**AC servo motor for robot main axes, 5.5 kW**

**Who needs it**
- Builders of heavy industrial robots, for base, shoulder and elbow axes.
- The arm must stay up when power fails, and must know its position when power returns.

**Volume**
- 4,000 a year.

**Performance**
- 5.5 kW: 35 N m continuous at 1,500 r/min, 88 N m peak, 3,000 r/min top speed.
- Drive: 200 V three-phase, 36.2 A continuous, 95 A peak.
- Holds 60 N m without power. Releases on 24 V DC, ±10%, at 2 A or less.
- Absolute position over many turns, to 0.005° or finer. The controller supplies 5 V, RS-485 and a back-up battery.

**Mechanical interface**
- 180 mm square flange, pilot 114.3 h7, four M12 bolts on a 200 mm circle.
- Shaft 32 mm, standing 62 mm from the mounting face, with a 10 × 8 key and M12 end thread.
- Reducer pinion load: 1,800 N across the shaft, 40 mm from the face, and 600 N along it. Bearings last 10,000 h at 1,500 r/min.

**Cables**
- MIL-DTL-5015 plugs from above: shell size 32 with four contacts for power, 10SL with two for the brake. A seven-contact plug for position.

**Size and mass**
- At most 340 mm behind the mounting face and 165 mm above the shaft's axis. Elsewhere inside the flange's square.
- At most 38 kg. Can be slung from a hoist.

**Environment and service**
- Air up to 40 °C, with no fan or coolant.
- IP65 with plugs fitted. Reducer grease stands against the shaft end.
- Insulation class F.
- The brake can be changed with the motor still on its reducer.

**Our shop and suppliers**
- Machining, grinding, gear cutting, winding and assembly in house. Foundries, forges, extruders, moulders, presswork, sheet-metal and wire-forming firms, electronics assemblers and catalogue suppliers outside.

# The design

**What the numbers ask for**

35 N m at 1,500 r/min is 5.5 kW, and the drive gives 36.2 A for it. So I need 0.97 N m an ampere continuously, and 88/95 = 0.93 at peak. There is no fan, so heat settles the type of motor. An induction rotor at only 3% slip would make about 170 W of its own heat, deep inside. I choose permanent magnets.

The pinion sets the bearings. With centres 18 and 251 mm behind the face, 1,800 N at 40 mm in front puts 1,800 × 291/233 = 2,250 N on the front bearing and 450 N on the rear.

**Filling a 180 mm square**

The M12 bolts take the corners, so the frame is 176 mm across with notched corners, and the core is 160 mm in diameter. With a 100 mm bore and 120 mm of stack, 35 N m is about 20 kPa of shear at the rotor's surface. A longer core would fit, with 35 mm of length to spare, but it would add mass.

The brake could sit at the drive end, but then a change of linings means taking the motor off the reducer, and the linings would lie beside its grease. I put it between rotor and rear bearing, with the encoder last. Flange 20, frame 188, rear housing 58 and encoder housing 38.8 make 304.8 mm behind the face.

**Getting copper into the slots**

I take eight poles and twelve slots, one coil to a tooth, which keeps the coil ends short. Winding through open slots costs the room in which the needle travels. Twelve loose teeth would wind easily, but then the bore's roundness depends on twelve joints. Instead the teeth are one star, joined at the bore by 0.6 mm bridges. Coils are wound on PPS bobbins and slid on from outside, then a separate yoke goes over the teeth's dovetails. The bridges leak some magnet flux, which I accept.

Each coil has 53 turns of 1.32 mm wire, with four in parallel per phase: 36.2/4 = 9.05 A over 1.37 mm², or 6.6 A/mm². PPS bobbins and PPSU separators suit class F. Both core parts are 0.5 mm electrical steel, 240 sheets each, so nearly a million of each a year justify progressive dies. Three phase rings and a star ring, laser-cut from 1.21 mm copper, join the coils.

The rotor has four rows of eight arc magnets on a keyed steel sleeve. Cogging repeats every 15°, so each row turns 3.75° from the last. An aramid band covers them and leaves about 1.0 mm of running gap.

**Holding a steel core in aluminium**

A cast frame drawn lengthwise at 1° would lose 3.3 mm a side over 188 mm, more than the 2.5 mm fins have. So the frame is a 6063 extrusion, sawn and bored, with fifteen fins a side. It is shrunk on with 0.22 mm. Aluminium outgrows steel by 1.8 µm a kelvin at this diameter, so 0.07 mm is left at 100 °C. Taken as a ring of only the 3.2 mm left at the thinnest place under its grooves, the frame then presses with 1.2 MPa on 60,300 mm². At a friction of 0.15 that holds over 800 N m against 88. A pin in a notch of the yoke only guides the core as it goes in.

The same expansion would loosen bearings in the end castings, so both run in shrunk-in steel sleeves whose bores are finished in place. The flange and rear housing are A356, gravity die-cast, then turned on spigots and seats. The connector boxes and encoder housing are thin-walled, so they are pressure die-cast in A380.

**Shaft and bearings**

A sealed 6208 in front takes thrust both ways, between a shoulder and circlip on the shaft and a shoulder and screwed retainer in the flange. The rear 6206 floats under a wave spring of about 200 N. With 800 N of thrust the front bearing's equivalent load is about 2.7 kN. Against a rating near 29 kN that gives some 1,250 million turns, or 14,000 h at 1,500 r/min.

The shaft is C45. At the root of its 32 mm end, 1,800 N × 34.5 mm bends it with 19 MPa and 88 N m twists it with 14 MPa, about 31 MPa together before notch factors. Even tripled by notches, that stays under C45's fatigue limit of about 250 MPa. The output key sees 5,500 N on 3 × 37 mm, or 50 MPa, where about 100 is usual.

**A brake that draws off over the bearing**

Twelve springs of about 150 N clamp a disc with two linings, 84 to 110 mm across. At a friction of 0.4 that holds 1,800 × 0.4 × 2 × 0.0485 = 70 N m. The disc slides on a 33-tooth hub.

Every bore in the brake passes the 62 mm rear bearing: disc 63, body 64, armature 65, fixed plate 74. So the rear housing and brake come off together while the bearing stays on the shaft. A 62.7 mm pilot on the hub centres the disc before its teeth meet. Three 13.85 mm spacers set the 0.25 mm gap. The armature, disc and fixed plate are laser-cut, then ground, because flatness and thickness decide that gap.

**Encoder and leads**

The encoder is a bought 17-bit multi-turn unit, which resolves 0.0027°. One screw draws it onto a 1:10 taper on the shaft, and its angle to the magnets is stored on a small board. That board passes the readings on over RS-485.

The power box stands over a window in the frame, directly above the copper rings. Three 6 mm² leads drop through it and are screwed on from the frame's open rear end. The earth lead has its own screw on the deck. The brake's leads rise through a grommet into a low box behind, apart from the encoder cable.

**Order of building**

The wound core goes into the hot frame from the rear. Then come the power box and phase screws, the balanced rotor with its flange, and the rear housing with the brake held open on 24 V. Encoder, cover, brake box and the two small receptacles finish it.

To change the brake, the encoder comes off first, and its angle must be measured again afterwards. The shaft must be supported meanwhile, since the magnets pull the rotor toward the core. Nothing then holds the arm either, so before the brake comes off, the robot must have a pin or prop that carries the arm's whole weight until the encoder's new angle is stored.

**Check against the brief**

- 35 N m continuous, 88 N m peak: to be tested. I estimate 0.98 N m an ampere, only 1% above the need at rated load. At 95 A saturation may cost only 5%, which a field calculation must show before release.
- 3,000 r/min: to be tested. The estimated back-voltage there is 191 V of 200, so little torque is left. What the robot needs there must be asked of the buyer, since fewer turns would miss 35 N m at 36.2 A.
- Holding 60 N m: met by calculation, with about 69 N m when the gap has worn to 0.4 mm. It fails if friction drops below 0.35, so each lining batch needs a test.
- Release at 24 V −10%: to be tested. Hot and worn, I estimate 1,900 N of pull against 1,770 N of springs. Current is 1.5 A at 24 V and 1.65 A at 26.4 V, against 2 A: met, with room for a stronger coil.
- Position to 0.005°: met in resolution, at 0.0027°; accuracy is to be tested.
- Pinion load and 10,000 h: met by calculation for fatigue, 14,000 h. It isn't shown that the bearings' sealed-in grease lasts as long in this heat: its life must be worked out, and a high-temperature grease ordered if it falls short.
- Flange, shaft and plugs: met as drawn, with a 114.28 mm pilot, 13.5 mm holes on 200 mm, a 32 × 62 mm shaft end, and 32-17, 10SL-4 and seven-pin receptacles.
- Size: met, 304.8 mm behind the face and 149.6 mm above the axis. The frame's 176 mm stays inside the square.
- Mass: 34 kg estimated against 38, to be weighed.
- Hoisting: met, with two M8 eyebolts in the top rails. Each may carry 785 N straight up, and the motor weighs 334 N. Slanted slings need shims that turn the rings into line.
- IP65: to be tested. Spigots have O-rings, covers have gaskets, and the shaft has a 35 × 52 × 7 lip seal that faces the reducer's grease.
- 40 °C air and class F: to be tested. The encoder is the tightest point, at an estimated 108 °C against its 115 °C limit.
- Brake change on the reducer: met, with the arm locked, the shaft supported and the encoder's angle measured again.

Two weak spots remain. There is no temperature sensor in the winding, so the drive must work out the heat from current. And the frame loses its grip on the core at about 140 °C, so that protection matters. A core that turns tears its live leads, and the arm loses its drive. So before release the winding needs a thermistor, which the encoder board reports over RS-485, and the rear housing needs a sealed hole for its lead. That need is missed so far. Behind the brake, the bearing's hub and the ribs bar a straight hole into the encoder's room, and a slanted one comes out beyond the O-ring of the encoder base. Still to be worked out are the hole's slant, a matching hole in the base, a seal where the two meet, a third socket on the board, and a lead that unplugs when the brake is changed. The model doesn't have the thermistor or the hole yet.

design.py (build123d, millimetres) builds the pieces and their assembly, and ends with product, the parts list, where each made piece names the folder of its shop programs. Its other words: bodies: what moves as one, the first standing still; joins: how the copies of a body hold; joints: a tree, each at 0 in the pose drawn; stops: copies that meet at the end of a range; springs: their two ends; cables: drawn only; order: each copy with the way it comes from, and how far; show: about six seconds of the product at work; stands: false if it is held, hung or bolted down; mounted: what a wall, door or bench holds; part_of: the larger machine; in_place: wound, tied or threaded where it sits; yearly: how many are made in a year; spec: the ratings, loads, sizes and flows of such a product; drives: what moves each axis. Part 1 of 3:

FILE: design.py
"""AC servo motor for a robot axis: 5.5 kW, 35 N m at 1,500 r/min, with holding brake and absolute encoder.

Pieces on the shaft's axis are built with z along the shaft toward its free end, and y up.
Pieces on the motor's top are built with z up and x along the shaft.
Stations (names that end in _AT) are measured along the shaft from the mounting face.
"""

import math
from functools import cache

from build123d import *


# ---------------------------------------------------------------- general
AXIS_HEIGHT = 90
DRAFT, CORE_DRAFT = 1, 2  # on outer and on cored faces of the die castings
STOCK, HEAVY_STOCK = 0.5, 1.2  # on machined faces of the pressure and of the gravity die castings
LEAD_IN, CAST_R = 0.5, 0.8
SPIGOT_PLAY = 0.06  # off the spigot's diameter
PRESS, SLEEVE_PRESS, PIN_PRESS = 0.06, 0.1, 0.03  # on the diameter of what is pressed in, of the bearings' sleeves, and of the core's pin
SHRINK = 0.22  # on the core's diameter: the aluminium frame still grips by 0.07 at 100 C, and lets go at 140 C
GASKET_T, GASKET_GAP = 1, 0.8  # free and squeezed
BONDED_SEAL, SMALL_SEAL = (4.5, 7, 1), (3.1, 6.4, 1.3)  # sealing washers under the M4 and M3 screws whose holes lead inside
TOOTHED_WASHER, STRAP_WASHER = (4.3, 8, 0.5), (3.2, 6, 0.4)  # DIN 6798 M4 and M3, pressed flat
LUG_T, LUG_L, LUG_BARREL = 1, 9, 5  # ring terminals for 6 mm2
PITCH = {3: 0.5, 4: 0.7, 5: 0.8, 6: 1, 8: 1.25, 12: 1.75}
TAP_DRILL = {3: 2.5, 4: 3.3, 5: 4.2, 6: 5, 8: 6.8, 12: 10.2}
CLEAR = {3: 3.4, 4: 4.5, 5: 5.5, 6: 6.6, 8: 9}
DRILL_POINT = 140
CORED_M4 = (2.1, 1.5)  # radii of the core pin where an M4 clearance hole is drilled

# ---------------------------------------------------------------- flange
FLANGE_W, FLANGE_R, FLANGE_T = 180, 28, 20
PILOT_D, PILOT_H = 114.3, 4  # mates with the 180 mm servo flange: pilot 114.3 h7
RELIEF_W, RELIEF_DEPTH = 3.175, 0.6  # the groove round the pilot's foot, as wide as its end mill
MOUNT_PCD, MOUNT_D, MOUNT_LEAD = 200, 13.5, 15  # four M12 bolts, and the cored depth of their holes
CORNER_SINK, CORNER_SLOPE, SPOT_D, SPOT_AT = 2.5, 30, 26, -16.5  # the corners are sunk from behind, and spot-faced for the bolts
TIE = (-77, 43)  # one of the four tie bolts, which stand like a pinwheel
TIE_SINK_D, TIE_SINK = 14, 9
SPIGOT_H, SPIGOT_IN_D = 7, 149
O_RING, O_GROOVE_W, O_GROOVE_DEPTH, O_GROOVE_FROM = 2, 2.8, 1.5, 2  # 25% squeeze
SEAL_D, SEAL_W, SEAL_AT = 52, 7, -3  # lip seal 35 x 52 x 7
THROAT_D, CLIP_ROOM_D, CLIP_ROOM_AT = 44, 70, -6
FRONT_HUB_D, HUB_BOSS_D = 100, 13
FRONT_SLEEVE_D, NIP = 88, 0.2  # the bearing stands NIP proud of its steel sleeve and the hub, so that the retainer clamps it
POCKETS, POCKET_RIB = 12, 4  # cored pockets in both faces
PILOT_POCKET_R, PILOT_POCKET_AT = (31, 52), -1
BACK_POCKET_AT = -6.5
RETAINER_D, RETAINER_IN_D, RETAINER_T = 110, 70, 4.76
RETAINER_PCD, RETAINER_SINK_D, RETAINER_SINK_AT = 98, 9.5, -2.5

# ---------------------------------------------------------------- frame
FRAME_W, FRAME_L = 176, 188
NOTCH, NOTCH_BEVEL = 54, 11  # the corners leave room for the mounting bolts
FINS, FIN_PITCH, GROOVE_W = 15, 7.5, 5
GROOVE_ROOT_R, GROOVE_MOST, GROOVE_SHALLOW = 83.5, 14, 2.8
DECK_W, DECK_SINK = 67, 1  # the sunk strip between the top rails
EXTRUDED_BORE, FRONT_BORE, STATOR_D = 156, 158, 160
TIE_THREAD = 18
WINDOW_AT, WINDOW_L, WINDOW_W, WINDOW_R = -186, 20, 42, 8  # for the phase leads
EARTH = (-163, -11.5)
CORE_PIN_AT, CORE_PIN_D, CORE_PIN_L, CORE_PIN_HEAD = -158, 6, 10, (8, 2)  # guides the core into the hot frame, under the power box
CORE_NOTCH_W, CORE_NOTCH_H = 6.3, 76.5
EYES = [(-104, -44, 56), (-112, 44, 65)]  # station, side, turn of the ring
EYE_THREAD = 15
LABEL_AT, LABEL_L, LABEL_W, LABEL_T = -75, 37, 26, 0.3
FRAME_AT = -FLANGE_T
REAR_AT = FRAME_AT - FRAME_L
RAIL_H = FRAME_W / 2
DECK_H = RAIL_H - DECK_SINK

# ---------------------------------------------------------------- rear housing
REAR_PLATE_T, REAR_L, REAR_WALL = 7, 53, 4
BELL_R, BELL_END_R, BELL_KNEE = 81, 75, 34
BLOCK_W = 78  # the top block under the brake box
TIE_BOSS_L, TIE_BOSS_FROM = 43, 27
RIBS, RIB_FIRST, RIB_ROOT_T, RIB_END_R = 10, 22.5, 3.8, 76
RIB_END_T = 2.6
PAD_D, PAD_L = 92, 58  # seat of the encoder
REAR_HUB_D, BRAKE_SEAT = 78, 38
REAR_SLEEVE_D, REAR_SLEEVE_L, BRAKE_PILOT_H = 68, 18, 3  # the bearing's steel sleeve stands out of the hub as the brake's pilot
BRAKE_LEAD_D, BUSH_L = 10, 14
REAR_SLEEVE_END = BRAKE_PILOT_H - BRAKE_SEAT - REAR_SLEEVE_L

# ---------------------------------------------------------------- connector boxes and receptacles
POWER_AT, POWER_BOX_H, POWER_BOX_WALL, POWER_TOE = -175, 31, 3, 7  # the sloped front ends in an upright toe
POWER_FOOT, POWER_FOOT_W, POWER_TOP, POWER_TOP_W = (-30, 43), 64, 58, 58
POWER_HOLES, POWER_SHELL, POWER_REAR_D, POWER_PINS_R = 44.45, 50.8, 47.6, 11  # MIL-DTL-5015 shell size 32
POWER_POST_D, GASKET_STOP = 8.6, (4.3, 9, GASKET_GAP)  # washers under the posts set the gasket's squeeze and earth the box
PHASE_LEAD_D, GASKET_WEB, EARTH_BAY = 4.2, 3.1, 26
POWER_PLATE, POWER_PLATE_T, POWER_CAP_D, POWER_CAP_H = 57.15, 4, 53, 25
BRAKE_BOX_AT, BRAKE_BOX_L, BRAKE_BOX_W, BRAKE_BOX_H, BRAKE_BOX_WALL = -230, 39, 50, 16, 2.5
BRAKE_BOX_HOLES = (28, 39)
SMALL_HOLES, SMALL_SHELL, SMALL_REAR_D, SMALL_PINS_R = 18.26, 15.9, 15.9, 2.5  # MIL-DTL-5015 shell size 10SL
SMALL_PLATE, SMALL_PLATE_T, SMALL_CAP_D, SMALL_CAP_H = 25.4, 2, 18, 18
BOX_TOP_T, BOX_R, CUP_DEPTH, CAP_STRETCH = 5, 2.5, 15, 0.022
SIGNAL_AT, SIGNAL_SIDE, SIGNAL_SHELL, SIGNAL_REAR_D, SIGNAL_CUPS = -291.5, 3, 19, 13, 8
SIGNAL_PLATE, SIGNAL_HOLES = (23, 41), (16, 33)
SIGNAL_CAP_D, SIGNAL_CAP_H, HOOD = 21.5, 12, (12.5, 10, 16)

# ---------------------------------------------------------------- stator
# The teeth are one star, joined at the bore. Coils are wound in layers on their formers and slid on from outside; then the yoke goes over the teeth's dovetails.
SLOTS, FIRST_TOOTH, BORE_D = 12, 90, 100
LAMINATIONS, LAMINATION_T, STACK_AT = 240, 0.5, -47
TOOTH_W, TOOTH_ROOT, SLOT_FLOOR, SHOE_TIP, BRIDGE_W, BRIDGE_T = 14, 52.5, 70, 51.3, 4, 0.6
DOVETAIL_NECK, DOVETAIL_HEAD, DOVETAIL_H, DOVETAIL_PLAY = 9, 11.5, 3, 0.02
# The punches round the corners of dovetails and notch by half the sheet's thickness; they are drawn sharp
FORMER_SPAN, FORMER_W, FORMER_END, FORMER_H, FORMER_PLAY = (52.6, 69.4), 16.5, 2.4, 13.5, 0.1
CHEEK_ROOT, CHEEK_TIP, FINE_DRAFT = 1.2, 1, 0.5
TONGUE_W, YOKE_STOP, YOKE_STOP_SIDE = 8, (5, 1.2, 2.5), 11.5  # the former's pilot for the ring insulators, and its two stops for the yoke
SEPARATOR_T, SEPARATOR_L, SEPARATOR_LAP = 0.5, 144, 4.5
TURNS, WIRE_D = 53, 1.32  # four coils in parallel give 0.98 N m an ampere when hot, and 191 V at 3,000 r/min
COIL_GAP, LEAD_R, LEAD_ANGLE = 0.3, 66.8, 5
RING_D, RING_IN_D, RING_T, FORK_W, FORK_SEAT, FORK_MOUTH, FORK_L = 124, 110.5, 1.21, 4.5, 1.4, 1, 2.5
TERMINAL_R, TERMINAL_W, CLINCH_HOLE = 69, 12, 5.4
INSULATOR_D, INSULATOR_IN_D, INSULATOR_T = 129, 108, 1
PHASES = {"U": (1, 103.5), "W": (2, 76.5), "V": (0, 90)}  # front to rear: first coil, angle of the terminal
STACK_L = LAMINATIONS * LAMINATION_T
STACK_MID = STACK_AT - STACK_L / 2
COIL_SPAN = (FORMER_SPAN[0] + CHEEK_ROOT, FORMER_SPAN[1] - CHEEK_ROOT)
RINGS_AT = STACK_AT - STACK_L - FORMER_H
RING_STEP = RING_T + INSULATOR_T
RING_AT = {name: RINGS_AT - (k + 1) * RING_STEP for k, name in enumerate(["star", *PHASES])}

# ---------------------------------------------------------------- shaft and rotor
SHAFT_D, SHAFT_OUT = 32, 62
END_THREAD, END_SINK_D = 25, 14  # M12 in the free end
KEY_W, KEY_H, KEY_SINK, KEY_FROM = 10, 8, 5, 19  # parallel key DIN 6885
BAND_AT, BAND_W, BAND_T = 33.5, 4.5, 1.2
TRACK_D, TRACK_AT = 35, (-5, PILOT_H + 1.5)  # the shoulder keeps a pinion off the seal and the pilot
FRONT_BEARING, FRONT_BEARING_AT = (40, 80, 18), -27  # 6208
REAR_BEARING, REAR_BEARING_AT = (30, 62, 16), -259  # 6206
CLIP_D, CLIP_T, CLIP_GROOVE_W = 37.5, 1.75, 1.85  # DIN 471
SHOULDER_D, COLLAR_D, COLLAR_L, CORE_SEAT_D, NECK_D = 48, 53, 6, 46, 42
CORE_KEY = (14, 9, 5.5, 80)  # width, height, depth in the shaft, length
HUB_SEAT_D, HUB_SEAT_L, WAIST_D, HUB_KEY_L = 36, 23, 35.6, 18
STUB_D, STUB_TAPER, STUB_AT = 9.8, 1 / 10, (-278, -260)  # mates with the encoder's 9 mm 1:10 taper
SLEEVE_D, RING_SEAT_D, BALANCE_T = 88, 76, 5
POLES, MAGNET_ROWS, MAGNET_T, MAGNET_L, MAGNET_ARC = 8, 4, 4.4, 30, 40
ROW_SKEW = 360 / math.lcm(SLOTS, POLES) / MAGNET_ROWS  # the rows share out one period of the cogging, and cancel it
HOLDER_T, HOLDER_PLAY, PEG_D = 1.2, 0.1, 1.8
GLUE, WRAP_T = 0.05, 0.5
CLIP_AT = FRONT_BEARING_AT + FRONT_BEARING[2]
FRONT_HUB_END = FRONT_BEARING_AT + NIP
MAGNET_D = SLEEVE_D + 2 * (GLUE + MAGNET_T)
ROW_L = HOLDER_T + MAGNET_L + HOLDER_PLAY
SLEEVE_L = MAGNET_ROWS * ROW_L + HOLDER_T + 2 * BALANCE_T
SLEEVE_AT = STACK_MID + SLEEVE_L / 2
WAVE_GAP, WAVE_BORE, WAVE_D, WAVE_T, WAVES = 2.5, 53, 61, 0.6, 4

# ---------------------------------------------------------------- brake
# The springs press with 1,800 N, and two linings at a friction of 0.4 hold 70 N m.
# Hot and 10% under its voltage, the magnet still opens the brake across a gap that has worn to 0.4.
# The rear bearing passes through all its bores, so that rear housing and brake come off and go on while the bearing stays on the shaft.
BRAKE_D, BRAKE_BORE, BRAKE_PCD, BRAKE_GAP = 138, 64, 123, 0.25
BODY_L, COIL_R, COIL_DEPTH, BODY_SINK, PLATE_THREAD = 29.2, (42, 55), 20, 3.2, 12
BODY_RECESS = 3.2  # depth for the pilot
COIL_WAY_D, NOTCH_PLAY = 6, 0.5
ARMATURE_T, ARMATURE_BORE, PLATE_T, PLATE_BORE, SPACER_D, SPACER_BORE = 7.5, 65, 6, 74, 10, 5.3
DISC_D, DISC_T, LINING_D, LINING_IN_D, LINING_T = 112, 3, 110, 84, 1.5
HUB_MODULE, HUB_TEETH, HUB_L, TOOTH_PLAY = 2, 33, 17, 0.15
HUB_PILOT_D, HUB_PILOT_L, HUB_LEAD_IN = 62.7, 5, 1.5  # centres the disc before the teeth meet
HUB_SETBACK = 2  # of its full teeth from the armature, which follows the linings as they wear
SPRING_D, SPRING_WIRE, SPRING_COILS, SPRING_FREE, SPRING_POCKET = 9.6, 1.6, 8, 29.5, (10, 20)  # 150 N each
SPACER_ANGLES, BRAKE_BOLT_ANGLES = (0, 120, 240), (60, 180, 300)
SPRING_ANGLES = [a + side for a in range(0, 360, 60) for side in (20, 40)]
SPRING_FITTED = SPRING_POCKET[1] + BRAKE_GAP
BONDED_LINING_T = LINING_T + GLUE  # each lining is hot-pressed onto the disc with a film of adhesive
SPACER_L = BRAKE_GAP + ARMATURE_T + DISC_T + 2 * BONDED_LINING_T
BODY_AT = REAR_AT - BRAKE_SEAT
POLE_AT = BODY_AT + BODY_L
ARMATURE_AT = POLE_AT + BRAKE_GAP
DISC_AT = ARMATURE_AT + ARMATURE_T + BONDED_LINING_T
PLATE_AT = POLE_AT + SPACER_L
HUB_AT = ARMATURE_AT + ARMATURE_T + HUB_SETBACK - HUB_PILOT_L

# ---------------------------------------------------------------- encoder
ENCODER_W, ENCODER_R, ENCODER_TOP, ENCODER_TOP_W, ENCODER_HOLES = 66, 6, 43, 49, 54
BASE_L, COVER_L, COVER_FLANGE_T, COVER_WALL, SCALLOP_D = 13, 25, 3, 2.5, 9.4
ROOM_D, ROOM_W, BASE_FLOOR = 59, 39, 3.5
EAR_X, EAR_D, EAR_T = 39, 11, 4
BASE_SPIGOT_IN_D, BASE_BORE, BASE_O_RING, BASE_GROOVE = 51, 17, 1.5, (0.8, 2, 1.25)  # 17% squeeze
POST_PCD, POST_D, POST_L, POST_ANGLES = 48, 6.5, 26.5, (30, 150, 270)
CASE_D, CASE_AT, QUILL_D, QUILL_AT, QUILL_FLOOR = 35, (-291.5, -272.5), 12, -268, (-281, -278.5)  # the bought encoder and its hollow shaft
COUPLING_PCD, COUPLING_W, COUPLING_T, COUPLING_SEAT = 46, 7, 0.5, 5  # its leaf coupling takes up 0.5 either way along the shaft
BOARD_D, BOARD_T, BOARD_TOP = 56, 1.6, 20
SIGNAL_SOCKET, SIGNAL_SOCKET_POINT = (17.9, 6, 4.8), (0, -15.5)  # on the board
ENCODER_SOCKET, ENCODER_SOCKET_POINT, ENCODER_PAIR_PITCH = (10.6, 4.5, 3.4), (-9, 13), 2.5
STRAP = (-273, 10)  # screw of the bonding strap
STRAP_THREAD, STRAP_BOSS_W, STRAP_BOSS_H = 5.4, 6, 8
SIGNAL_SEAT = ENCODER_TOP - STOCK
BASE_AT = REAR_AT - PAD_L
COVER_AT = BASE_AT - BASE_L - GASKET_GAP
BASE_SPIGOT_H = REAR_BEARING_AT - WAVE_GAP - BASE_AT
BOARD_AT = BASE_AT - POST_L


# ================================================================ sketch helpers
def turn(point, angle):
    a = math.radians(angle)
    return (point[0] * math.cos(a) - point[1] * math.sin(a), point[0] * math.sin(a) + point[1] * math.cos(a), *point[2:])


def circle_of(d, angles):
    return [turn((d / 2, 0), a) for a in angles]


def corners_of(length, width):
    return [(x * length / 2, y * width / 2) for x, y in ((1, 1), (-1, 1), (-1, -1), (1, -1))]


def lean(height, angle=DRAFT):
    return height * math.tan(math.radians(angle))


def outline(points, plane=Plane.XY):
    """A closed outline through corners (x, y) or (x, y, radius)."""
    with BuildSketch(plane) as sketch:
        with BuildLine():
            Polyline(*[p[:2] for p in points], close=True)
        make_face()
        for radius in {p[2] for p in points if len(p) > 2}:
            wanted = [p[:2] for p in points if len(p) > 2 and p[2] == radius]
            fillet([v for v in sketch.vertices() if any(math.dist((v.X, v.Y), p) < 1e-4 for p in wanted)], radius)
    return sketch.sketch


def profile(points):
    """A half section through corners (radius, z), to be revolved about z."""
    return outline(points, Plane.XZ)


def ring_points(bore, d, z0, z1, edge=LEAD_IN):
    a, b = bore / 2, d / 2
    return [(a + edge, z0), (b - edge, z0), (b, z0 + edge), (b, z1 - edge), (b - edge, z1), (a + edge, z1), (a, z1 - edge), (a, z0 + edge)]


def drill_depth(size, thread):
    """Full-diameter depth of the drilled hole under a blind thread."""
    return thread + 1.6 * PITCH[size]


def drill_tip(d):
    return d / 2 / math.tan(math.radians(DRILL_POINT / 2))


@cache
def tapped(size, thread):
    """The room of a blind tapped hole, from z = 0 down."""
    r, core, depth = size / 2, TAP_DRILL[size] / 2, drill_depth(size, thread)
    with BuildPart() as hole:
        revolve(profile([(0, 1), (r, 1), (r, -thread), (core, -thread), (core, -depth), (0, -depth - drill_tip(2 * core))]), Axis.Z)
    return hole.part


def sector(inner, outer, angle, z):
    """One cored pocket between two ribs."""
    with BuildSketch(Plane.XY.offset(z)) as sketch:
        Circle(outer)
        Circle(inner, mode=Mode.SUBTRACT)
        apex = POCKET_RIB / 2 / math.sin(math.radians(angle / 2))
        Polygon((apex, 0), (apex + 100, -lean(100, angle / 2)), (apex + 100, lean(100, angle / 2)), align=None, mode=Mode.INTERSECT)
        fillet(sketch.vertices(), 2.5)
    return sketch.sketch


def ring(bore, d, height):
    with BuildPart() as part:
        with BuildSketch():
            Circle(d / 2)
            Circle(bore / 2, mode=Mode.SUBTRACT)
        extrude(amount=height)
    return part.part


TIE_POINTS = [turn(TIE, a) for a in range(0, 360, 90)]
MOUNT_POINTS = circle_of(MOUNT_PCD, range(45, 360, 90))
RETAINER_POINTS = circle_of(RETAINER_PCD, (30, 150, 270))
ENCODER_POINTS = corners_of(ENCODER_HOLES, ENCODER_HOLES)
EAR_POINTS = [(EAR_X, 0), (-EAR_X, 0)]
POST_POINTS = circle_of(POST_PCD, POST_ANGLES)
COUPLING_POINTS = circle_of(COUPLING_PCD, (0, 180))
POWER_POINTS = corners_of(POWER_HOLES, POWER_HOLES)
BRAKE_BOX_POINTS = corners_of(*BRAKE_BOX_HOLES)
SMALL_POINTS = corners_of(SMALL_HOLES, SMALL_HOLES)
SIGNAL_POINTS = corners_of(*SIGNAL_HOLES)
POWER_PINS = dict(zip("EWUV", circle_of(2 * POWER_PINS_R, range(45, 360, 90))))
TERMINALS = {phase: turn((TERMINAL_R, 0), angle) for phase, (_, angle) in PHASES.items()}
TOOTH_ANGLES = [FIRST_TOOTH + k * 360 / SLOTS for k in range(SLOTS)]
HALF_SLOT = 180 / SLOTS
UP = (Align.CENTER, Align.CENTER, Align.MIN)
DOWN = (Align.CENTER, Align.CENTER, Align.MAX)


def top_plane(height, station=0):
    """On a piece that lies on the shaft's axis: a plane that looks up, with x along the shaft and y to the far side."""
    return Plane(origin=(0, height, station), x_dir=(0, 0, 1), z_dir=(0, 1, 0))


def spigot_cut(bore, way):
    """What is turned off round a spigot that stands on z = 0: its seat, O-ring groove and lead-in, and the joint face."""
    r, root, tip = (bore - SPIGOT_PLAY) / 2, bore / 2 - O_GROOVE_DEPTH, SPIGOT_H
    points = [(130, 0), (r, 0), (r, O_GROOVE_FROM), (root, O_GROOVE_FROM), (root, O_GROOVE_FROM + O_GROOVE_W), (r, O_GROOVE_FROM + O_GROOVE_W),
              (r, tip - 1), (r - 0.6, tip), (70, tip), (70, tip + 5), (130, tip + 5)]
    return [(x, way * z) for x, z in points]


# ================================================================ housing
@cache
def flange_casting():
    """z = 0 is the mounting face."""
    stock = HEAVY_STOCK
    back, spigot_end, top = -FLANGE_T - stock, -FLANGE_T - SPIGOT_H - stock, PILOT_H + stock
    spigot_r, pilot_r, bearing_r = FRONT_BORE / 2 + stock, PILOT_D / 2 + stock, FRONT_SLEEVE_D / 2 - stock
    shoulder = CLIP_AT - stock
    room_h = BACK_POCKET_AT - spigot_end
    with BuildPart() as part:
        with BuildSketch(Plane.XY.offset(stock)):
            RectangleRounded(FLANGE_W, FLANGE_W, FLANGE_R)
        extrude(amount=back - stock, taper=DRAFT)
        # the corners are sunk along the frame's notches
        corner = [(FLANGE_W, NOTCH), (FLANGE_W, FLANGE_W), (NOTCH, FLANGE_W), (NOTCH, NOTCH + NOTCH_BEVEL, 5), (NOTCH + NOTCH_BEVEL, NOTCH, 5)]
        for angle in range(0, 360, 90):
            extrude(outline([turn(p, angle) for p in corner], Plane.XY.offset(back)), stock + CORNER_SINK, taper=CORNER_SLOPE, mode=Mode.SUBTRACT)
        revolve(profile([(0, top), (pilot_r, top), (pilot_r + 0.3, stock), (spigot_r + 0.3, stock), (spigot_r + 0.3, back), (spigot_r, spigot_end), (0, spigot_end)]), Axis.Z)
        # the back is cored out round the bearing hub
        revolve(profile([(FRONT_HUB_D / 2, spigot_end), (SPIGOT_IN_D / 2, spigot_end), (SPIGOT_IN_D / 2 - lean(room_h, CORE_DRAFT), BACK_POCKET_AT, 3),
                         (FRONT_HUB_D / 2 + lean(room_h, CORE_DRAFT), BACK_POCKET_AT, 3)]), Axis.Z, mode=Mode.SUBTRACT)
        with BuildSketch(Plane.XY.offset(BACK_POCKET_AT + 1)):
            with PolarLocations((FRONT_HUB_D + SPIGOT_IN_D) / 4, POCKETS):
                Rectangle((SPIGOT_IN_D - FRONT_HUB_D) / 2 + 4, POCKET_RIB + 0.5)
        extrude(amount=-FLANGE_T - BACK_POCKET_AT - 1, taper=CORE_DRAFT)
        with Locations(*[(*p, BACK_POCKET_AT + 1) for p in RETAINER_POINTS]):
            Cone(HUB_BOSS_D / 2, HUB_BOSS_D / 2 + lean(room_h, CORE_DRAFT), BACK_POCKET_AT + 1 - spigot_end, align=DOWN)
        # cored bore
        revolve(profile([(0, top), (SEAL_D / 2 - stock, top), (SEAL_D / 2 - stock - 0.4, SEAL_AT + stock), (THROAT_D / 2 - stock, SEAL_AT + stock),
                         (THROAT_D / 2 - stock - 0.3, CLIP_ROOM_AT - stock), (CLIP_ROOM_D / 2 - stock - 0.2, CLIP_ROOM_AT - stock), (CLIP_ROOM_D / 2 - stock, shoulder),
                         (bearing_r - 0.5, shoulder), (bearing_r + 0.2, spigot_end), (0, spigot_end)]), Axis.Z, mode=Mode.SUBTRACT)
        # pockets in the pilot's face, shorter at the retainer's screws
        for k in range(POCKETS):
            outer = PILOT_POCKET_R[1] if k % 4 != 1 else RETAINER_PCD / 2 - RETAINER_SINK_D / 2 - 2.5
            extrude(sector(PILOT_POCKET_R[0], outer, 360 / POCKETS, top).rotate(Axis.Z, k * 360 / POCKETS), PILOT_POCKET_AT - top, taper=4, mode=Mode.SUBTRACT)
        # cored leads of the mounting holes and counterbores
        for points, d, depth in ((MOUNT_POINTS, MOUNT_D, MOUNT_LEAD), (TIE_POINTS, TIE_SINK_D, TIE_SINK)):
            with Locations(*[(*p, stock) for p in points]):
                Cone(d / 2 - 1 - lean(depth, CORE_DRAFT), d / 2 - 1, depth, align=DOWN, mode=Mode.SUBTRACT)
    return part.part


FLANGE_BORE = [(SEAL_D / 2 + LEAD_IN, PILOT_H), (SEAL_D / 2, PILOT_H - LEAD_IN), (SEAL_D / 2, SEAL_AT), (THROAT_D / 2, SEAL_AT), (THROAT_D / 2, CLIP_ROOM_AT),
               (CLIP_ROOM_D / 2, CLIP_ROOM_AT), (CLIP_ROOM_D / 2, CLIP_AT), (FRONT_SLEEVE_D / 2, CLIP_AT),
               (FRONT_SLEEVE_D / 2, FRONT_HUB_END + LEAD_IN), (FRONT_SLEEVE_D / 2 + LEAD_IN, FRONT_HUB_END)]


def make_flange():
    pilot_r = (PILOT_D - 0.02) / 2
    with BuildPart() as part:
        add(flange_casting())
        revolve(profile([(130, 0), (pilot_r, 0), (pilot_r, PILOT_H - LEAD_IN), (pilot_r - LEAD_IN, PILOT_H), *FLANGE_BORE, (70, FRONT_HUB_END), (70, -40), (0, -40), (0, 10), (130, 10)]),
                Axis.Z, mode=Mode.SUBTRACT)
        revolve(profile([(r, z - FLANGE_T) for r, z in spigot_cut(FRONT_BORE, -1)]), Axis.Z, mode=Mode.SUBTRACT)
        with Locations((0, 0, -RELIEF_DEPTH)):
            add(ring(2 * pilot_r, 2 * (pilot_r + RELIEF_W), PILOT_H), mode=Mode.SUBTRACT)
        with Locations(*[(*p, SPOT_AT) for p in MOUNT_POINTS]):
            Cylinder(SPOT_D / 2, FLANGE_T, align=DOWN, mode=Mode.SUBTRACT)
        with Locations(*MOUNT_POINTS):
            Hole(MOUNT_D / 2)
        with Locations(*TIE_POINTS):
            CounterBoreHole(CLEAR[8] / 2, TIE_SINK_D / 2, TIE_SINK)
        with Locations(*[(*p, PILOT_H) for p in RETAINER_POINTS]):
            CounterBoreHole(CLEAR[4] / 2, RETAINER_SINK_D / 2, PILOT_H - RETAINER_SINK_AT)
    return part.part


def frame_points():
    """Corners of the extruded section: a finned side and a railed top, each twice."""
    side = [(RAIL_H, -NOTCH, 1)]
    for k in range(FINS - 1):
        y = (k - (FINS - 2) / 2) * FIN_PITCH
        floor = max(math.sqrt(GROOVE_ROOT_R**2 - y**2), RAIL_H - GROOVE_MOST)
        over_bolt = abs(y + TIE[1]) < 12
        floor, radius = (RAIL_H - GROOVE_SHALLOW, 1.5) if over_bolt else (round(floor, 1), 2)
        side += [(RAIL_H, y - GROOVE_W / 2, 1), (floor, y - GROOVE_W / 2, radius), (floor, y + GROOVE_W / 2, radius), (RAIL_H, y + GROOVE_W / 2, 1)]
    side += [(RAIL_H, NOTCH, 1), (NOTCH + NOTCH_BEVEL, NOTCH, 1), (NOTCH, NOTCH + NOTCH_BEVEL, 1), (NOTCH, RAIL_H, 2)]
    side += [(DECK_W / 2 + DECK_SINK, RAIL_H, 1), (DECK_W / 2, DECK_H, 1), (-DECK_W / 2, DECK_H, 1), (-DECK_W / 2 - DECK_SINK, RAIL_H, 1)]
    side += [(-NOTCH, RAIL_H, 2), (-NOTCH, NOTCH + NOTCH_BEVEL, 1), (-NOTCH - NOTCH_BEVEL, NOTCH, 1)]
    return side + [(-x, -y, r) for x, y, r in side]


FRAME_BORE = [(FRONT_BORE / 2 + 0.6, 0), (FRONT_BORE / 2, -1.2), (FRONT_BORE / 2, STACK_AT - FRAME_AT), (STATOR_D / 2, STACK_AT - FRAME_AT),
              (STATOR_D / 2, 1.2 - FRAME_L), (STATOR_D / 2 + 0.6, -FRAME_L)]
DECK_HOLES = [(POWER_AT + x, y) for x, y in POWER_POINTS] + [EARTH]


def make_frame():
    """z = 0 is the front face."""
    with BuildPart() as part:
        extrude(outline(frame_points()), FRAME_L, dir=(0, 0, -1))
        revolve(profile([(0, 0), *FRAME_BORE, (0, -FRAME_L)]), Axis.Z, mode=Mode.SUBTRACT)
        with Locations(*TIE_POINTS, *[Location((*p, -FRAME_L), (180, 0, 0)) for p in TIE_POINTS]):
            add(tapped(8, TIE_THREAD), mode=Mode.SUBTRACT)
        with Locations(*[top_plane(RAIL_H, -FRAME_AT).location * Pos(x, y) for x, y, _ in EYES]):
            add(tapped(8, EYE_THREAD), mode=Mode.SUBTRACT)
        with BuildSketch(top_plane(RAIL_H, -FRAME_AT)):
            with Locations((WINDOW_AT, 0)):
                RectangleRounded(WINDOW_L, WINDOW_W, WINDOW_R)
            with Locations(*DECK_HOLES):
                Circle(4 / 2)
            with Locations((CORE_PIN_AT, 0)):
                Circle((CORE_PIN_D - PIN_PRESS) / 2)
        extrude(amount=-20, mode=Mode.SUBTRACT)
    return part.part


def rib(height):
    """A cooling rib on the rear housing's +x side."""
    knee_t = RIB_END_T + (RIB_ROOT_T - RIB_END_T) * (PAD_L - BELL_KNEE) / (PAD_L - REAR_PLATE_T)
    rows = [(1 - REAR_PLATE_T, RAIL_H - 0.2, RIB_ROOT_T), (-BELL_KNEE, RAIL_H - lean(BELL_KNEE) - 0.1, knee_t), (STOCK - PAD_L, RIB_END_R, RIB_END_T)]
    with BuildPart() as part:
        for z, tip, t in rows:
            foot = BLOCK_W / 2 - 2 + lean(-z, CORE_DRAFT)
            with BuildSketch(Plane.XY.offset(z)):
                with Locations(((foot + tip) / 2, height)):
                    RectangleRounded(tip - foot, t, 0.6)
        loft(ruled=True)
    return part.part


@cache
def rear_casting():
    """z = 0 is the face that lies on the frame."""
    stock = HEAVY_STOCK
    quarter = [(RAIL_H, -NOTCH, 1), (RAIL_H, NOTCH, 1), (NOTCH + NOTCH_BEVEL, NOTCH, 1), (NOTCH, NOTCH + NOTCH_BEVEL, 1)]
    spigot_r, top, floor = STATOR_D / 2 + stock, SPIGOT_H + stock, REAR_WALL - REAR_L
    inner, hub_top = SPIGOT_IN_D / 2 + 1, stock - BRAKE_SEAT
    seat, shoulder, bore = REAR_SLEEVE_D / 2 - stock, REAR_SLEEVE_END + stock, REAR_BEARING[1] / 2 - stock
    with BuildPart() as part:
        extrude(outline([turn(p, a) for a in range(0, 360, 90) for p in quarter], Plane.XY.offset(stock)), -REAR_PLATE_T - stock, taper=DRAFT)
        revolve(profile([(0, top), (spigot_r, top), (spigot_r + 0.3, stock), (BELL_R, stock), (BELL_R - lean(BELL_KNEE), -BELL_KNEE), (BELL_END_R, -REAR_L, 2),
                         (PAD_D / 2 + 0.3, -REAR_L), (PAD_D / 2, -PAD_L - stock), (0, -PAD_L - stock)]), Axis.Z)
        # top block, and the four bosses of the tie bolts
        with BuildSketch(Plane.XY.offset(1 - REAR_PLATE_T)):
            with Locations((0, RAIL_H - 0.2)):
                RectangleRounded(BLOCK_W, 40, 1.5, align=(Align.CENTER, Align.MAX))
        extrude(amount=REAR_PLATE_T - 1 - REAR_L, taper=DRAFT)
        with BuildSketch(Plane.XY.offset(stock)):  # stock on the brake box's seat
            with Locations((0, RAIL_H + stock)):
                Rectangle(DECK_W - 1, 8, align=(Align.CENTER, Align.MAX))
        extrude(amount=-REAR_L - stock, taper=DRAFT)
        with BuildSketch(Plane.XY.offset(1 - REAR_PLATE_T)):
            with PolarLocations(0, 4):
                with Locations((0.2 - RAIL_H, TIE_BOSS_FROM)):
                    RectangleRounded(34, NOTCH - 0.2 - TIE_BOSS_FROM, 2, align=(Align.MIN, Align.MIN))
        extrude(amount=REAR_PLATE_T - 1 - TIE_BOSS_L, taper=DRAFT)
        with Locations((*TIE_POINTS[3], -TIE_BOSS_L)):  # room for the bolt's head beside the block
            Cone(TIE_SINK_D / 2 + 0.8, TIE_SINK_D / 2 + 0.3, PAD_L - TIE_BOSS_L, align=DOWN, mode=Mode.SUBTRACT)
        # ribs on both sides
        with PolarLocations(0, 3, start_angle=180, angular_range=270):
            add([rib(k * FIN_PITCH - RIB_FIRST) for k in range(RIBS)])
        # the room for the brake, round the bearing hub
        revolve(profile([(0, top), (inner, top), (inner - lean(top + BELL_KNEE, 1.5), -BELL_KNEE), (BELL_END_R - REAR_WALL + 0.5, floor, 2),
                         (REAR_HUB_D / 2 + 0.6, floor, 2), (REAR_HUB_D / 2, hub_top), (seat + 0.1, hub_top), (seat - 0.5, shoulder), (bore, shoulder), (bore - 0.3, -PAD_L - stock),
                         (0, -PAD_L - stock)]),
                Axis.Z, mode=Mode.SUBTRACT)
        with BuildSketch(Plane.XY.offset(floor - 1)):
            with PolarLocations((REAR_HUB_D + BRAKE_D) / 4 + 1, 6):
                Rectangle((BRAKE_D - REAR_HUB_D) / 2 + 6, POCKET_RIB + 1)
            with Locations(*circle_of(BRAKE_PCD, BRAKE_BOLT_ANGLES)):
                Circle(HUB_BOSS_D / 2 + 0.5)
        extrude(amount=stock - BRAKE_SEAT - floor + 1, taper=3)
        with Locations(*[(*p, floor - 1) for p in ENCODER_POINTS + EAR_POINTS]):
            Cone(4.8, 4.4, 6.5, align=UP)
    return part.part


BRAKE_BOLT_THREAD, BRAKE_BOX_THREAD, ENCODER_THREAD = 10.6, 9.4, 9.4
REAR_BORE = [(REAR_SLEEVE_D / 2 + LEAD_IN, -BRAKE_SEAT), (REAR_SLEEVE_D / 2, -BRAKE_SEAT - LEAD_IN), (REAR_SLEEVE_D / 2, REAR_SLEEVE_END), (REAR_BEARING[1] / 2, REAR_SLEEVE_END),
             (REAR_BEARING[1] / 2, 1 - PAD_L), (REAR_BEARING[1] / 2 + LEAD_IN, -PAD_L)]


def make_rear_housing():
    with BuildPart() as part:
        add(rear_casting())
        revolve(profile(spigot_cut(STATOR_D, 1)), Axis.Z, mode=Mode.SUBTRACT)
        # brake seat, bore for the bearing's sleeve, encoder seat
        revolve(profile([(0, -30), (BRAKE_D / 2 + 2, -30), (BRAKE_D / 2 + 2, -BRAKE_SEAT), *REAR_BORE, (PAD_D / 2 + 2, -PAD_L), (PAD_D / 2 + 2, -PAD_L - 5), (0, -PAD_L - 5)]), Axis.Z, mode=Mode.SUBTRACT)
        with Locations(*TIE_POINTS):
            Hole(CLEAR[8] / 2)
        with Locations(*[(*p, -BRAKE_SEAT) for p in circle_of(BRAKE_PCD, BRAKE_BOLT_ANGLES)]):
            add(tapped(6, BRAKE_BOLT_THREAD), mode=Mode.SUBTRACT)
        with Locations(*[Location((*p, -PAD_L), (180, 0, 0)) for p in ENCODER_POINTS + EAR_POINTS]):
            add(tapped(4, ENCODER_THREAD), mode=Mode.SUBTRACT)
        # seat of the brake box
        seat = top_plane(DECK_H, BRAKE_BOX_AT - REAR_AT)
        with Locations(seat):
            Box(2 * REAR_L + 20, DECK_W, 3, align=UP, mode=Mode.SUBTRACT)
            Cylinder(BRAKE_LEAD_D / 2, 16, align=DOWN, mode=Mode.SUBTRACT)
            with Locations(*BRAKE_BOX_POINTS):
                add(tapped(4, BRAKE_BOX_THREAD), mode=Mode.SUBTRACT)
    return part.part


SLEEVE_LEAD_IN = 0.8
FRONT_SLEEVE = (FRONT_BEARING[1], FRONT_SLEEVE_D + SLEEVE_PRESS, FRONT_BEARING[2] - NIP)
REAR_SLEEVE = (REAR_BEARING[1], REAR_SLEEVE_D + SLEEVE_PRESS, REAR_SLEEVE_L)


def bearing_sleeve(bore, d, length):
    """The shrink closes its bore unevenly, so the bore keeps stock and is finished to H6 once the sleeve sits in its casting."""
    with BuildPart() as part:
        revolve(profile(ring_points(bore, d, 0, length, SLEEVE_LEAD_IN)), Axis.Z)
    return part.part


def make_front_bearing_sleeve():
    return bearing_sleeve(*FRONT_SLEEVE)


def make_rear_bearing_sleeve():
    return bearing_sleeve(*REAR_SLEEVE)


def box_room(length, width, holes, z):
    """The inside of the brake box at one height, notched round its screws."""
    x, y = length / 2, width / 2
    a, b = holes[0] / 2 - 4.3 - lean(z, CORE_DRAFT), holes[1] / 2 - 4.3 - lean(z, CORE_DRAFT)
    half = [(x, b, 1), (a, b, 3), (a, y, 1), (-a, y, 1), (-a, b, 3), (-x, b, 1)]
    return outline(half + [(u, -v, r) for u, v, r in half[::-1]], Plane.XY.offset(z))


def power_section(z, wall=0, radius=BOX_R):
    """The power box's outline at one height, set in by wall."""
    share, above_toe = (z + STOCK) / (POWER_BOX_H + 2 * STOCK), max(z - POWER_TOE, 0) / (POWER_BOX_H + STOCK - POWER_TOE)
    toe = POWER_FOOT[1] - lean(min(z, POWER_TOE) + STOCK, 3)
    rear, front = POWER_FOOT[0] - (POWER_TOP / 2 + POWER_FOOT[0]) * share, toe + (POWER_TOP / 2 - toe) * above_toe
    with BuildSketch(Plane.XY.offset(z)) as sketch:
        with Locations(((rear + front) / 2, 0)):
            RectangleRounded(front - rear - 2 * wall, POWER_FOOT_W + (POWER_TOP_W - POWER_FOOT_W) * share - 2 * wall, radius)
    return sketch.sketch


@cache
def power_box_casting():
    """z = 0 is its foot, under the receptacle's middle."""
    ceiling = POWER_BOX_H - BOX_TOP_T
    with BuildPart() as part:
        loft([power_section(z) for z in (-STOCK, POWER_TOE, POWER_BOX_H + STOCK)], ruled=True)
        with BuildPart(mode=Mode.SUBTRACT) as room:
            loft([power_section(z, POWER_BOX_WALL, 1.5) for z in (-STOCK, POWER_TOE, ceiling)], ruled=True)
            fillet(room.faces().sort_by(Axis.Z)[-1].edges(), CAST_R)
            # a post round each screw: in the corners at the rear, on the side walls in front
            with BuildSketch(Plane.XY.offset(-STOCK)):
                for x, y in POWER_POINTS:
                    reach = 0 if x > 0 else POWER_POST_D
                    with Locations((x - reach, y + math.copysign(POWER_POST_D, y))):
                        RectangleRounded(POWER_POST_D + 2 * reach, 3 * POWER_POST_D, POWER_POST_D / 2 - 0.3)
            extrude(amount=ceiling + 2 * STOCK, taper=-CORE_DRAFT, mode=Mode.SUBTRACT)
        with Locations((0, 0, ceiling)):
            Cone(POWER_REAR_D / 2 + 0.8, POWER_REAR_D / 2 + 0.3, BOX_TOP_T + STOCK, align=UP, mode=Mode.SUBTRACT)
        # the screws' holes are cored from both ends
        with Locations(*[(*p, -STOCK) for p in POWER_POINTS], *[Location((*p, POWER_BOX_H + STOCK), (180, 0, 0)) for p in POWER_POINTS]):
            Cone(*CORED_M4, POWER_BOX_H / 2, align=UP, mode=Mode.SUBTRACT)
    return part.part


def make_power_box():
    with BuildPart() as part:
        add(power_box_casting())
        Box(200, 200, POWER_BOX_H, align=UP, mode=Mode.INTERSECT)
        with Locations(*POWER_POINTS):
            Hole(CLEAR[4] / 2)
    return part.part


@cache
def brake_box_casting():
    ceiling, walls = BRAKE_BOX_H - BOX_TOP_T, 2 * BRAKE_BOX_WALL
    with BuildPart() as part:
        with BuildSketch(Plane.XY.offset(-STOCK)):
            RectangleRounded(BRAKE_BOX_L, BRAKE_BOX_W, BOX_R)
        extrude(amount=BRAKE_BOX_H + 2 * STOCK, taper=1.5)
        narrower = walls + 2 * lean(ceiling, 3)
        with BuildPart(mode=Mode.SUBTRACT) as room:
            loft([box_room(BRAKE_BOX_L - less, BRAKE_BOX_W - less, BRAKE_BOX_HOLES, z) for less, z in ((walls, -STOCK), (narrower, ceiling))])
            fillet(room.faces().sort_by(Axis.Z)[-1].edges(), CAST_R)
        with Locations((0, 0, ceiling)):
            Cone(SMALL_REAR_D / 2 + 0.7, SMALL_REAR_D / 2 + 0.3, BOX_TOP_T + STOCK, align=UP, mode=Mode.SUBTRACT)
        with Locations(*[(*p, -STOCK) for p in BRAKE_BOX_POINTS]):
            Cone(*CORED_M4, BRAKE_BOX_H + 2 * STOCK, align=UP, mode=Mode.SUBTRACT)
    return part.part


def make_brake_box():
    with BuildPart() as part:
        add(brake_box_casting())
        Box(200, 200, BRAKE_BOX_H, align=UP, mode=Mode.INTERSECT)
        with Locations(*BRAKE_BOX_POINTS):
            Hole(CLEAR[4] / 2)
        with Locations(*[(*p, BRAKE_BOX_H) for p in SMALL_POINTS]):
            Cylinder(3 / 2, BOX_TOP_T + 3, align=DOWN, mode=Mode.SUBTRACT)
    return part.part


def make_power_gasket():
    """Its opening passes the phase leads with their lugs, and has a bay for the earth lug."""
    hole = GASKET_STOP[1] / 2 + 0.2
    with BuildPart() as part:
        with BuildSketch():
            with Locations((sum(POWER_FOOT) / 2, 0)):
                RectangleRounded(POWER_FOOT[1] - POWER_FOOT[0], POWER_FOOT_W, BOX_R)
            with Locations(*POWER_POINTS):
                Circle(hole, mode=Mode.SUBTRACT)
            Circle(math.hypot(*POWER_POINTS[0]) - hole - GASKET_WEB, mode=Mode.SUBTRACT)
            RectangleRounded(EARTH_BAY, POWER_HOLES - 2 * (hole + GASKET_WEB), 2, align=(Align.MIN, Align.CENTER), mode=Mode.SUBTRACT)
        extrude(amount=GASKET_T)
    return part.part


def make_brake_gasket():
    with BuildPart() as part:
        with BuildSketch():
            RectangleRounded(BRAKE_BOX_L, BRAKE_BOX_W, BOX_R)
            RectangleRounded(SMALL_PLATE, SMALL_PLATE, 5, mode=Mode.SUBTRACT)
            with Locations(*BRAKE_BOX_POINTS):
                Circle(CLEAR[4] / 2, mode=Mode.SUBTRACT)
        extrude(amount=GASKET_T)
    return part.part


def make_label():
    with BuildPart() as part:
        with BuildSketch():
            RectangleRounded(LABEL_L, LABEL_W, 1)
        extrude(amount=LABEL_T)
    return part.part


def make_retainer():
    with BuildPart() as part:
        add(ring(RETAINER_IN_D, RETAINER_D, RETAINER_T))
        with Locations(*RETAINER_POINTS):
            Hole(4 / 2)
    return part.part


# ================================================================ stator
def mirrored(half):
    """Corners from one side of the x axis to the other."""
    return half + [(x, -y, *rest) for x, y, *rest in half[::-1]]


def dovetail(play=0):
    """One flank of the dovetail at the end of the tooth that lies on +x."""
    return [(SLOT_FLOOR - play, play - DOVETAIL_NECK / 2), (SLOT_FLOOR + DOVETAIL_H - play, play - DOVETAIL_HEAD / 2)]


def notch_points():
    """The notch in the core's back, behind a tooth, that runs on the frame's pin."""
    return [turn(p, FIRST_TOOTH) for p in mirrored([(STATOR_D / 2 + 1, CORE_NOTCH_W / 2), (CORE_NOTCH_H, CORE_NOTCH_W / 2)])]


def make_lamination():
    """The yoke."""
    flat = [*mirrored(dovetail()), (SLOT_FLOOR, lean(SLOT_FLOOR, HALF_SLOT))]
    with BuildPart() as part:
        with BuildSketch():
            Circle((STATOR_D + SHRINK) / 2)
            add(outline([turn(p, a) for a in TOOTH_ANGLES for p in flat]), mode=Mode.SUBTRACT)
            add(outline(notch_points()), mode=Mode.SUBTRACT)
        extrude(amount=LAMINATION_T)
    return part.part


def make_tooth_lamination():
    """The star of teeth. Its bridges close the slots toward the rotor."""
    shoe = [turn((r, BRIDGE_W / 2), -HALF_SLOT) for r in (BORE_D / 2 + BRIDGE_T, SHOE_TIP)]
    tooth = mirrored([*shoe, (TOOTH_ROOT, -TOOTH_W / 2), (SLOT_FLOOR - DOVETAIL_PLAY, -TOOTH_W / 2), *dovetail(DOVETAIL_PLAY)])
    with BuildPart() as part:
        with BuildSketch():
            add(outline([turn(p, a) for a in TOOTH_ANGLES for p in tooth]))
            Circle(BORE_D / 2, mode=Mode.SUBTRACT)
        extrude(amount=LAMINATION_T)
    return part.part


def former_core(plane):
    """What the wire is wound on: x across the tooth, y along the shaft, both ends crowned."""
    x, y = FORMER_W / 2, STACK_L / 2 + FORMER_END
    crown = y + lean(x)
    return outline([(x, -y, 2), (x, y, 2), (0, crown), (-x, y, 2), (-x, -y, 2), (0, -crown)], plane)


def make_coil_former():
    """A bobbin that lines a tooth, its shoe and the yoke. x lies across the tooth, y along the shaft, and z = 0 on the motor's axis."""
    inner, outer = FORMER_SPAN
    reach = STACK_L / 2 + FORMER_H
    with BuildPart() as part:
        extrude(former_core(Plane.XY.offset(inner)), outer - inner)
        # two cheeks, each as wide as the slots let it be
        for back, way in ((inner, 1), (outer, -1)):
            x = lean(min(back, back + way * CHEEK_TIP), HALF_SLOT) - COIL_GAP
            cheek = [(-x, back), (x, back), (x, back + way * CHEEK_TIP), (0, back + way * CHEEK_ROOT), (-x, back + way * CHEEK_TIP)]
            extrude(outline(cheek, Plane.XZ), reach, both=True)
        x, tip = TONGUE_W / 2, inner + CHEEK_ROOT - lean(TONGUE_W / 2)
        extrude(outline([(-x, inner), (x, inner), (x, tip), (0, inner + CHEEK_ROOT), (-x, tip)], Plane.XZ), reach + len(RING_AT) * RING_STEP, dir=(0, -1, 0))
        with Locations(*[(side * YOKE_STOP_SIDE, -STACK_L / 2, outer) for side in (1, -1)]):
            Box(*YOKE_STOP, align=(Align.CENTER, Align.MAX, Align.MIN))
        with BuildSketch(Plane.XY.offset(outer)):
            Rectangle(TOOTH_W + 2 * FORMER_PLAY, STACK_L + 4 * FORMER_PLAY)
        extrude(amount=inner - outer, taper=-FINE_DRAFT, mode=Mode.SUBTRACT)
    return part.part


def make_phase_separator():
    """Stands between the two coils of the slot that lies on +x. Its head laps behind both formers, and covers the yoke."""
    back, half_t, slant = FORMER_SPAN[1], SEPARATOR_T / 2, math.cos(math.radians(HALF_SLOT))
    tip = SEPARATOR_LAP - lean(back, HALF_SLOT)
    half = [(BORE_D / 2 + BRIDGE_T + 0.1, half_t), (back / slant - lean(half_t, HALF_SLOT), half_t), turn((back, tip), HALF_SLOT), turn((back + SEPARATOR_T, tip), HALF_SLOT)]
    points = mirrored(half)
    points.insert(len(half), ((back + SEPARATOR_T) / slant, 0))
    with BuildPart() as part:
        extrude(outline(points), SEPARATOR_L, dir=(0, 0, 1))
    return part.part

def make_coil():
    """On the tooth that lies on +x, with its phase end and its shorter star end led to the rear. z = 0 is the stack's middle."""
    # the room that its turns take is drawn as one solid: 55 go in, laid in layers
    core_l = STACK_L + 2 * FORMER_END
    with BuildPart() as part:
        for r in COIL_SPAN:
            build = lean(r, HALF_SLOT) - COIL_GAP - FORMER_W / 2
            with BuildSketch(Plane.YZ.offset(r)):
                RectangleRounded(FORMER_W + 2 * build, core_l + 2 * build, build)
        loft()
        extrude(former_core(Plane.YZ), STATOR_D, mode=Mode.SUBTRACT)
        for side, last_ring in ((1, "V"), (-1, "star")):
            end = RING_AT[last_ring] - 1 - STACK_MID
            with Locations(turn((LEAD_R, 0, end), side * LEAD_ANGLE)):
                Cylinder(WIRE_D / 2, -end - core_l / 2 - 2, align=UP)
    return part.part


def bus_ring(forks, terminal=None):
    """A copper ring with an open fork at each of these angles, into which a coil's end is pressed from outside, and an eye for the terminal's nut."""
    with BuildPart() as part:
        with BuildSketch():
            Circle(RING_D / 2)
            for angle in forks:
                with PolarLocations(0, 1, angle):
                    RectangleRounded(LEAD_R + FORK_L, FORK_W, 0.6, align=(Align.MIN, Align.CENTER))
            if terminal:
                SlotCenterPoint((terminal[0] / 2, terminal[1] / 2), terminal, TERMINAL_W)
                with Locations(terminal):
                    Circle(CLINCH_HOLE / 2, mode=Mode.SUBTRACT)
            Circle(RING_IN_D / 2, mode=Mode.SUBTRACT)
            for angle in forks:
                with PolarLocations(LEAD_R, 1, angle):
                    Circle(FORK_SEAT / 2, mode=Mode.SUBTRACT)
                    Polygon(*mirrored([(0, -FORK_MOUTH / 2), (FORK_SEAT, -FORK_MOUTH / 2), (3 * FORK_L, -FORK_W / 2)]), align=None, mode=Mode.SUBTRACT)
        extrude(amount=RING_T)
    return part.part


def phase_ring(phase):
    return bus_ring([a + LEAD_ANGLE for a in TOOTH_ANGLES[PHASES[phase][0]::3]], TERMINALS[phase])


def make_phase_ring_u():
    return phase_ring("U")


def make_phase_ring_v():
    return phase_ring("V")


def make_phase_ring_w():
    return phase_ring("W")


def make_star_ring():
    return bus_ring([a - LEAD_ANGLE for a in TOOTH_ANGLES])


def make_ring_insulator():
    """A tray that sits on the formers' tongues; its rim centres a ring. z = 0 is its flat front."""
    bore, rim = INSULATOR_IN_D / 2, RING_IN_D / 2 - 0.2
    with BuildPart() as part:
        revolve(profile([(bore, 0), (INSULATOR_D / 2, 0), (INSULATOR_D / 2, -INSULATOR_T), (rim, -INSULATOR_T), (rim - 0.2, -RING_STEP), (bore, -RING_STEP)]), Axis.Z)
    return part.part


# ================================================================ rotor
HUB_SHOULDER = HUB_AT + HUB_L
HUB_KEY_AT = HUB_SHOULDER - 2 - HUB_KEY_L / 2
BEARING_FIT = 0.015  # m5 seats
SHAFT_STEPS = [  # diameter and the station where it ends, from the free end back
    (SHAFT_D, TRACK_AT[1]), (TRACK_D, TRACK_AT[0]), (FRONT_BEARING[0] + BEARING_FIT, FRONT_BEARING_AT), (SHOULDER_D, SLEEVE_AT + COLLAR_L), (COLLAR_D, SLEEVE_AT),
    (CORE_SEAT_D + PRESS, SLEEVE_AT - SLEEVE_L), (NECK_D, HUB_SHOULDER), (HUB_SEAT_D + PRESS, HUB_SHOULDER - HUB_SEAT_L), (WAIST_D, REAR_BEARING_AT + REAR_BEARING[2]),
    (REAR_BEARING[0] + BEARING_FIT, STUB_AT[1]), (STUB_D, STUB_AT[0])]
KEYWAYS = [  # diameter of the seat, width, depth, front and rear station
    (SHAFT_D, KEY_W, KEY_SINK, SHAFT_OUT + KEY_W, KEY_FROM),
    (CORE_SEAT_D, CORE_KEY[0], CORE_KEY[2], STACK_MID + CORE_KEY[3] / 2, STACK_MID - CORE_KEY[3] / 2),
    (HUB_SEAT_D, KEY_W, KEY_SINK, HUB_KEY_AT + HUB_KEY_L / 2, HUB_KEY_AT - HUB_KEY_L / 2)]
STUB_THREAD = 10


def stub_r(station):
    return (STUB_D - STUB_TAPER * (STUB_AT[1] - station)) / 2


def shaft_points(stock=(0,) * len(SHAFT_STEPS)):
    """The shaft's outline from the free end back, with a lead-in on each step, and grinding stock if any is given."""
    points, start = [], SHAFT_OUT
    sizes = [0, *(d for d, _ in SHAFT_STEPS), 0]
    for k, ((d, end), more) in enumerate(zip(SHAFT_STEPS, stock)):
        r, step = d / 2, (d - sizes[k + 2]) / 2
        edge = LEAD_IN if step > 1 else step
        points += [(r - LEAD_IN, start), (r + more, start - LEAD_IN - more)] if sizes[k] < d else [(r + more, start)]
        r = stub_r(end + edge + more) if end == STUB_AT[0] else r
        points += [(r + more, end + edge + more), (r - edge, end)] if sizes[k + 2] < d else [(r + more, end)]
        start = end
    return list(dict.fromkeys((round(r, 3), round(z, 3)) for r, z in points))


def make_shaft():
    """z = 0 lies in the mounting face."""
    with BuildPart() as part:
        revolve(profile([(0, SHAFT_OUT), *shaft_points(), (0, STUB_AT[0])]), Axis.Z)
        with Locations((0, 0, CLIP_AT)):
            add(ring(CLIP_D, COLLAR_D, CLIP_GROOVE_W), mode=Mode.SUBTRACT)
        for d, width, depth, front, rear in KEYWAYS:
            with BuildSketch(top_plane(d / 2 - depth, (front + rear) / 2)):
                SlotOverall(front - rear, width)
            extrude(amount=depth + 1, mode=Mode.SUBTRACT)
        with Locations((0, 0, SHAFT_OUT)):
            add(tapped(12, END_THREAD), mode=Mode.SUBTRACT)
            Cone(0, END_SINK_D / 2, lean(END_SINK_D / 2, 60), align=DOWN, mode=Mode.SUBTRACT)
        with Locations(Location((0, 0, STUB_AT[0]), (180, 0, 0))):
            add(tapped(4, STUB_THREAD), mode=Mode.SUBTRACT)
    return part.part


def keyway_top(bore, height, sink):
    return bore / 2 + height - sink + 0.3


SLEEVE_POINTS = [(CORE_SEAT_D / 2 + 1, 0), ((RING_SEAT_D + PRESS) / 2 - LEAD_IN, 0), ((RING_SEAT_D + PRESS) / 2, LEAD_IN), ((RING_SEAT_D + PRESS) / 2, BALANCE_T),
                 (SLEEVE_D / 2 - LEAD_IN, BALANCE_T), (SLEEVE_D / 2, BALANCE_T + LEAD_IN)]
SLEEVE_POINTS += [(r, SLEEVE_L - z) for r, z in SLEEVE_POINTS[::-1]]


def make_rotor_sleeve():
    with BuildPart() as part:
        revolve(profile([*SLEEVE_POINTS, (CORE_SEAT_D / 2, SLEEVE_L - 1), (CORE_SEAT_D / 2, 1)]), Axis.Z)
        Box(keyway_top(CORE_SEAT_D, *CORE_KEY[1:3]), CORE_KEY[0], SLEEVE_L, align=(Align.MIN, Align.CENTER, Align.MIN), mode=Mode.SUBTRACT)
    return part.part


def make_balance_ring():
    with BuildPart() as part:
        revolve(profile(ring_points(RING_SEAT_D, MAGNET_D, 0, BALANCE_T)), Axis.Z)
    return part.part


def make_magnet():
    with BuildPart() as part:
        with BuildSketch(Plane.XZ):
            with Locations((SLEEVE_D / 2 + GLUE, 0)):
                Rectangle(MAGNET_T, MAGNET_L, align=(Align.MIN, Align.MIN))
        revolve(axis=Axis.Z, revolution_arc=MAGNET_ARC)
    return part.part


MAGNET_GAP = 360 / POLES - MAGNET_ARC
HOLDER_R = (SLEEVE_D / 2 + HOLDER_PLAY, MAGNET_D / 2 - HOLDER_PLAY)


def make_magnet_holder():
    """A ring with a finger between each two magnets of a row. The fingers' pegs enter the next ring's holes, and so set the skew. z = 0 is its front."""
    middle = sum(HOLDER_R) / 2
    apex = HOLDER_PLAY / math.sin(math.radians(MAGNET_GAP / 2))
    with BuildPart() as finger:
        with BuildSketch(Plane.XY.offset(-HOLDER_T)):
            Circle(HOLDER_R[1])
            Circle(HOLDER_R[0], mode=Mode.SUBTRACT)
            Polygon((apex, 0), (apex + 60, -lean(60, MAGNET_GAP / 2)), (apex + 60, lean(60, MAGNET_GAP / 2)), align=None, mode=Mode.INTERSECT)
        extrude(amount=HOLDER_T - ROW_L, taper=FINE_DRAFT)
        with Locations((middle, 0, -ROW_L)):
            Cone(PEG_D / 2 - 0.2, PEG_D / 2, HOLDER_T, align=DOWN)
    with BuildPart() as part:
        with BuildSketch():
            Circle(HOLDER_R[1])
            Circle(HOLDER_R[0], mode=Mode.SUBTRACT)
            with PolarLocations(middle, POLES, -ROW_SKEW):
                Circle((PEG_D + HOLDER_PLAY) / 2, mode=Mode.SUBTRACT)
        extrude(amount=-HOLDER_T)
        with PolarLocations(0, POLES):
            add(finger.part)
    return part.part
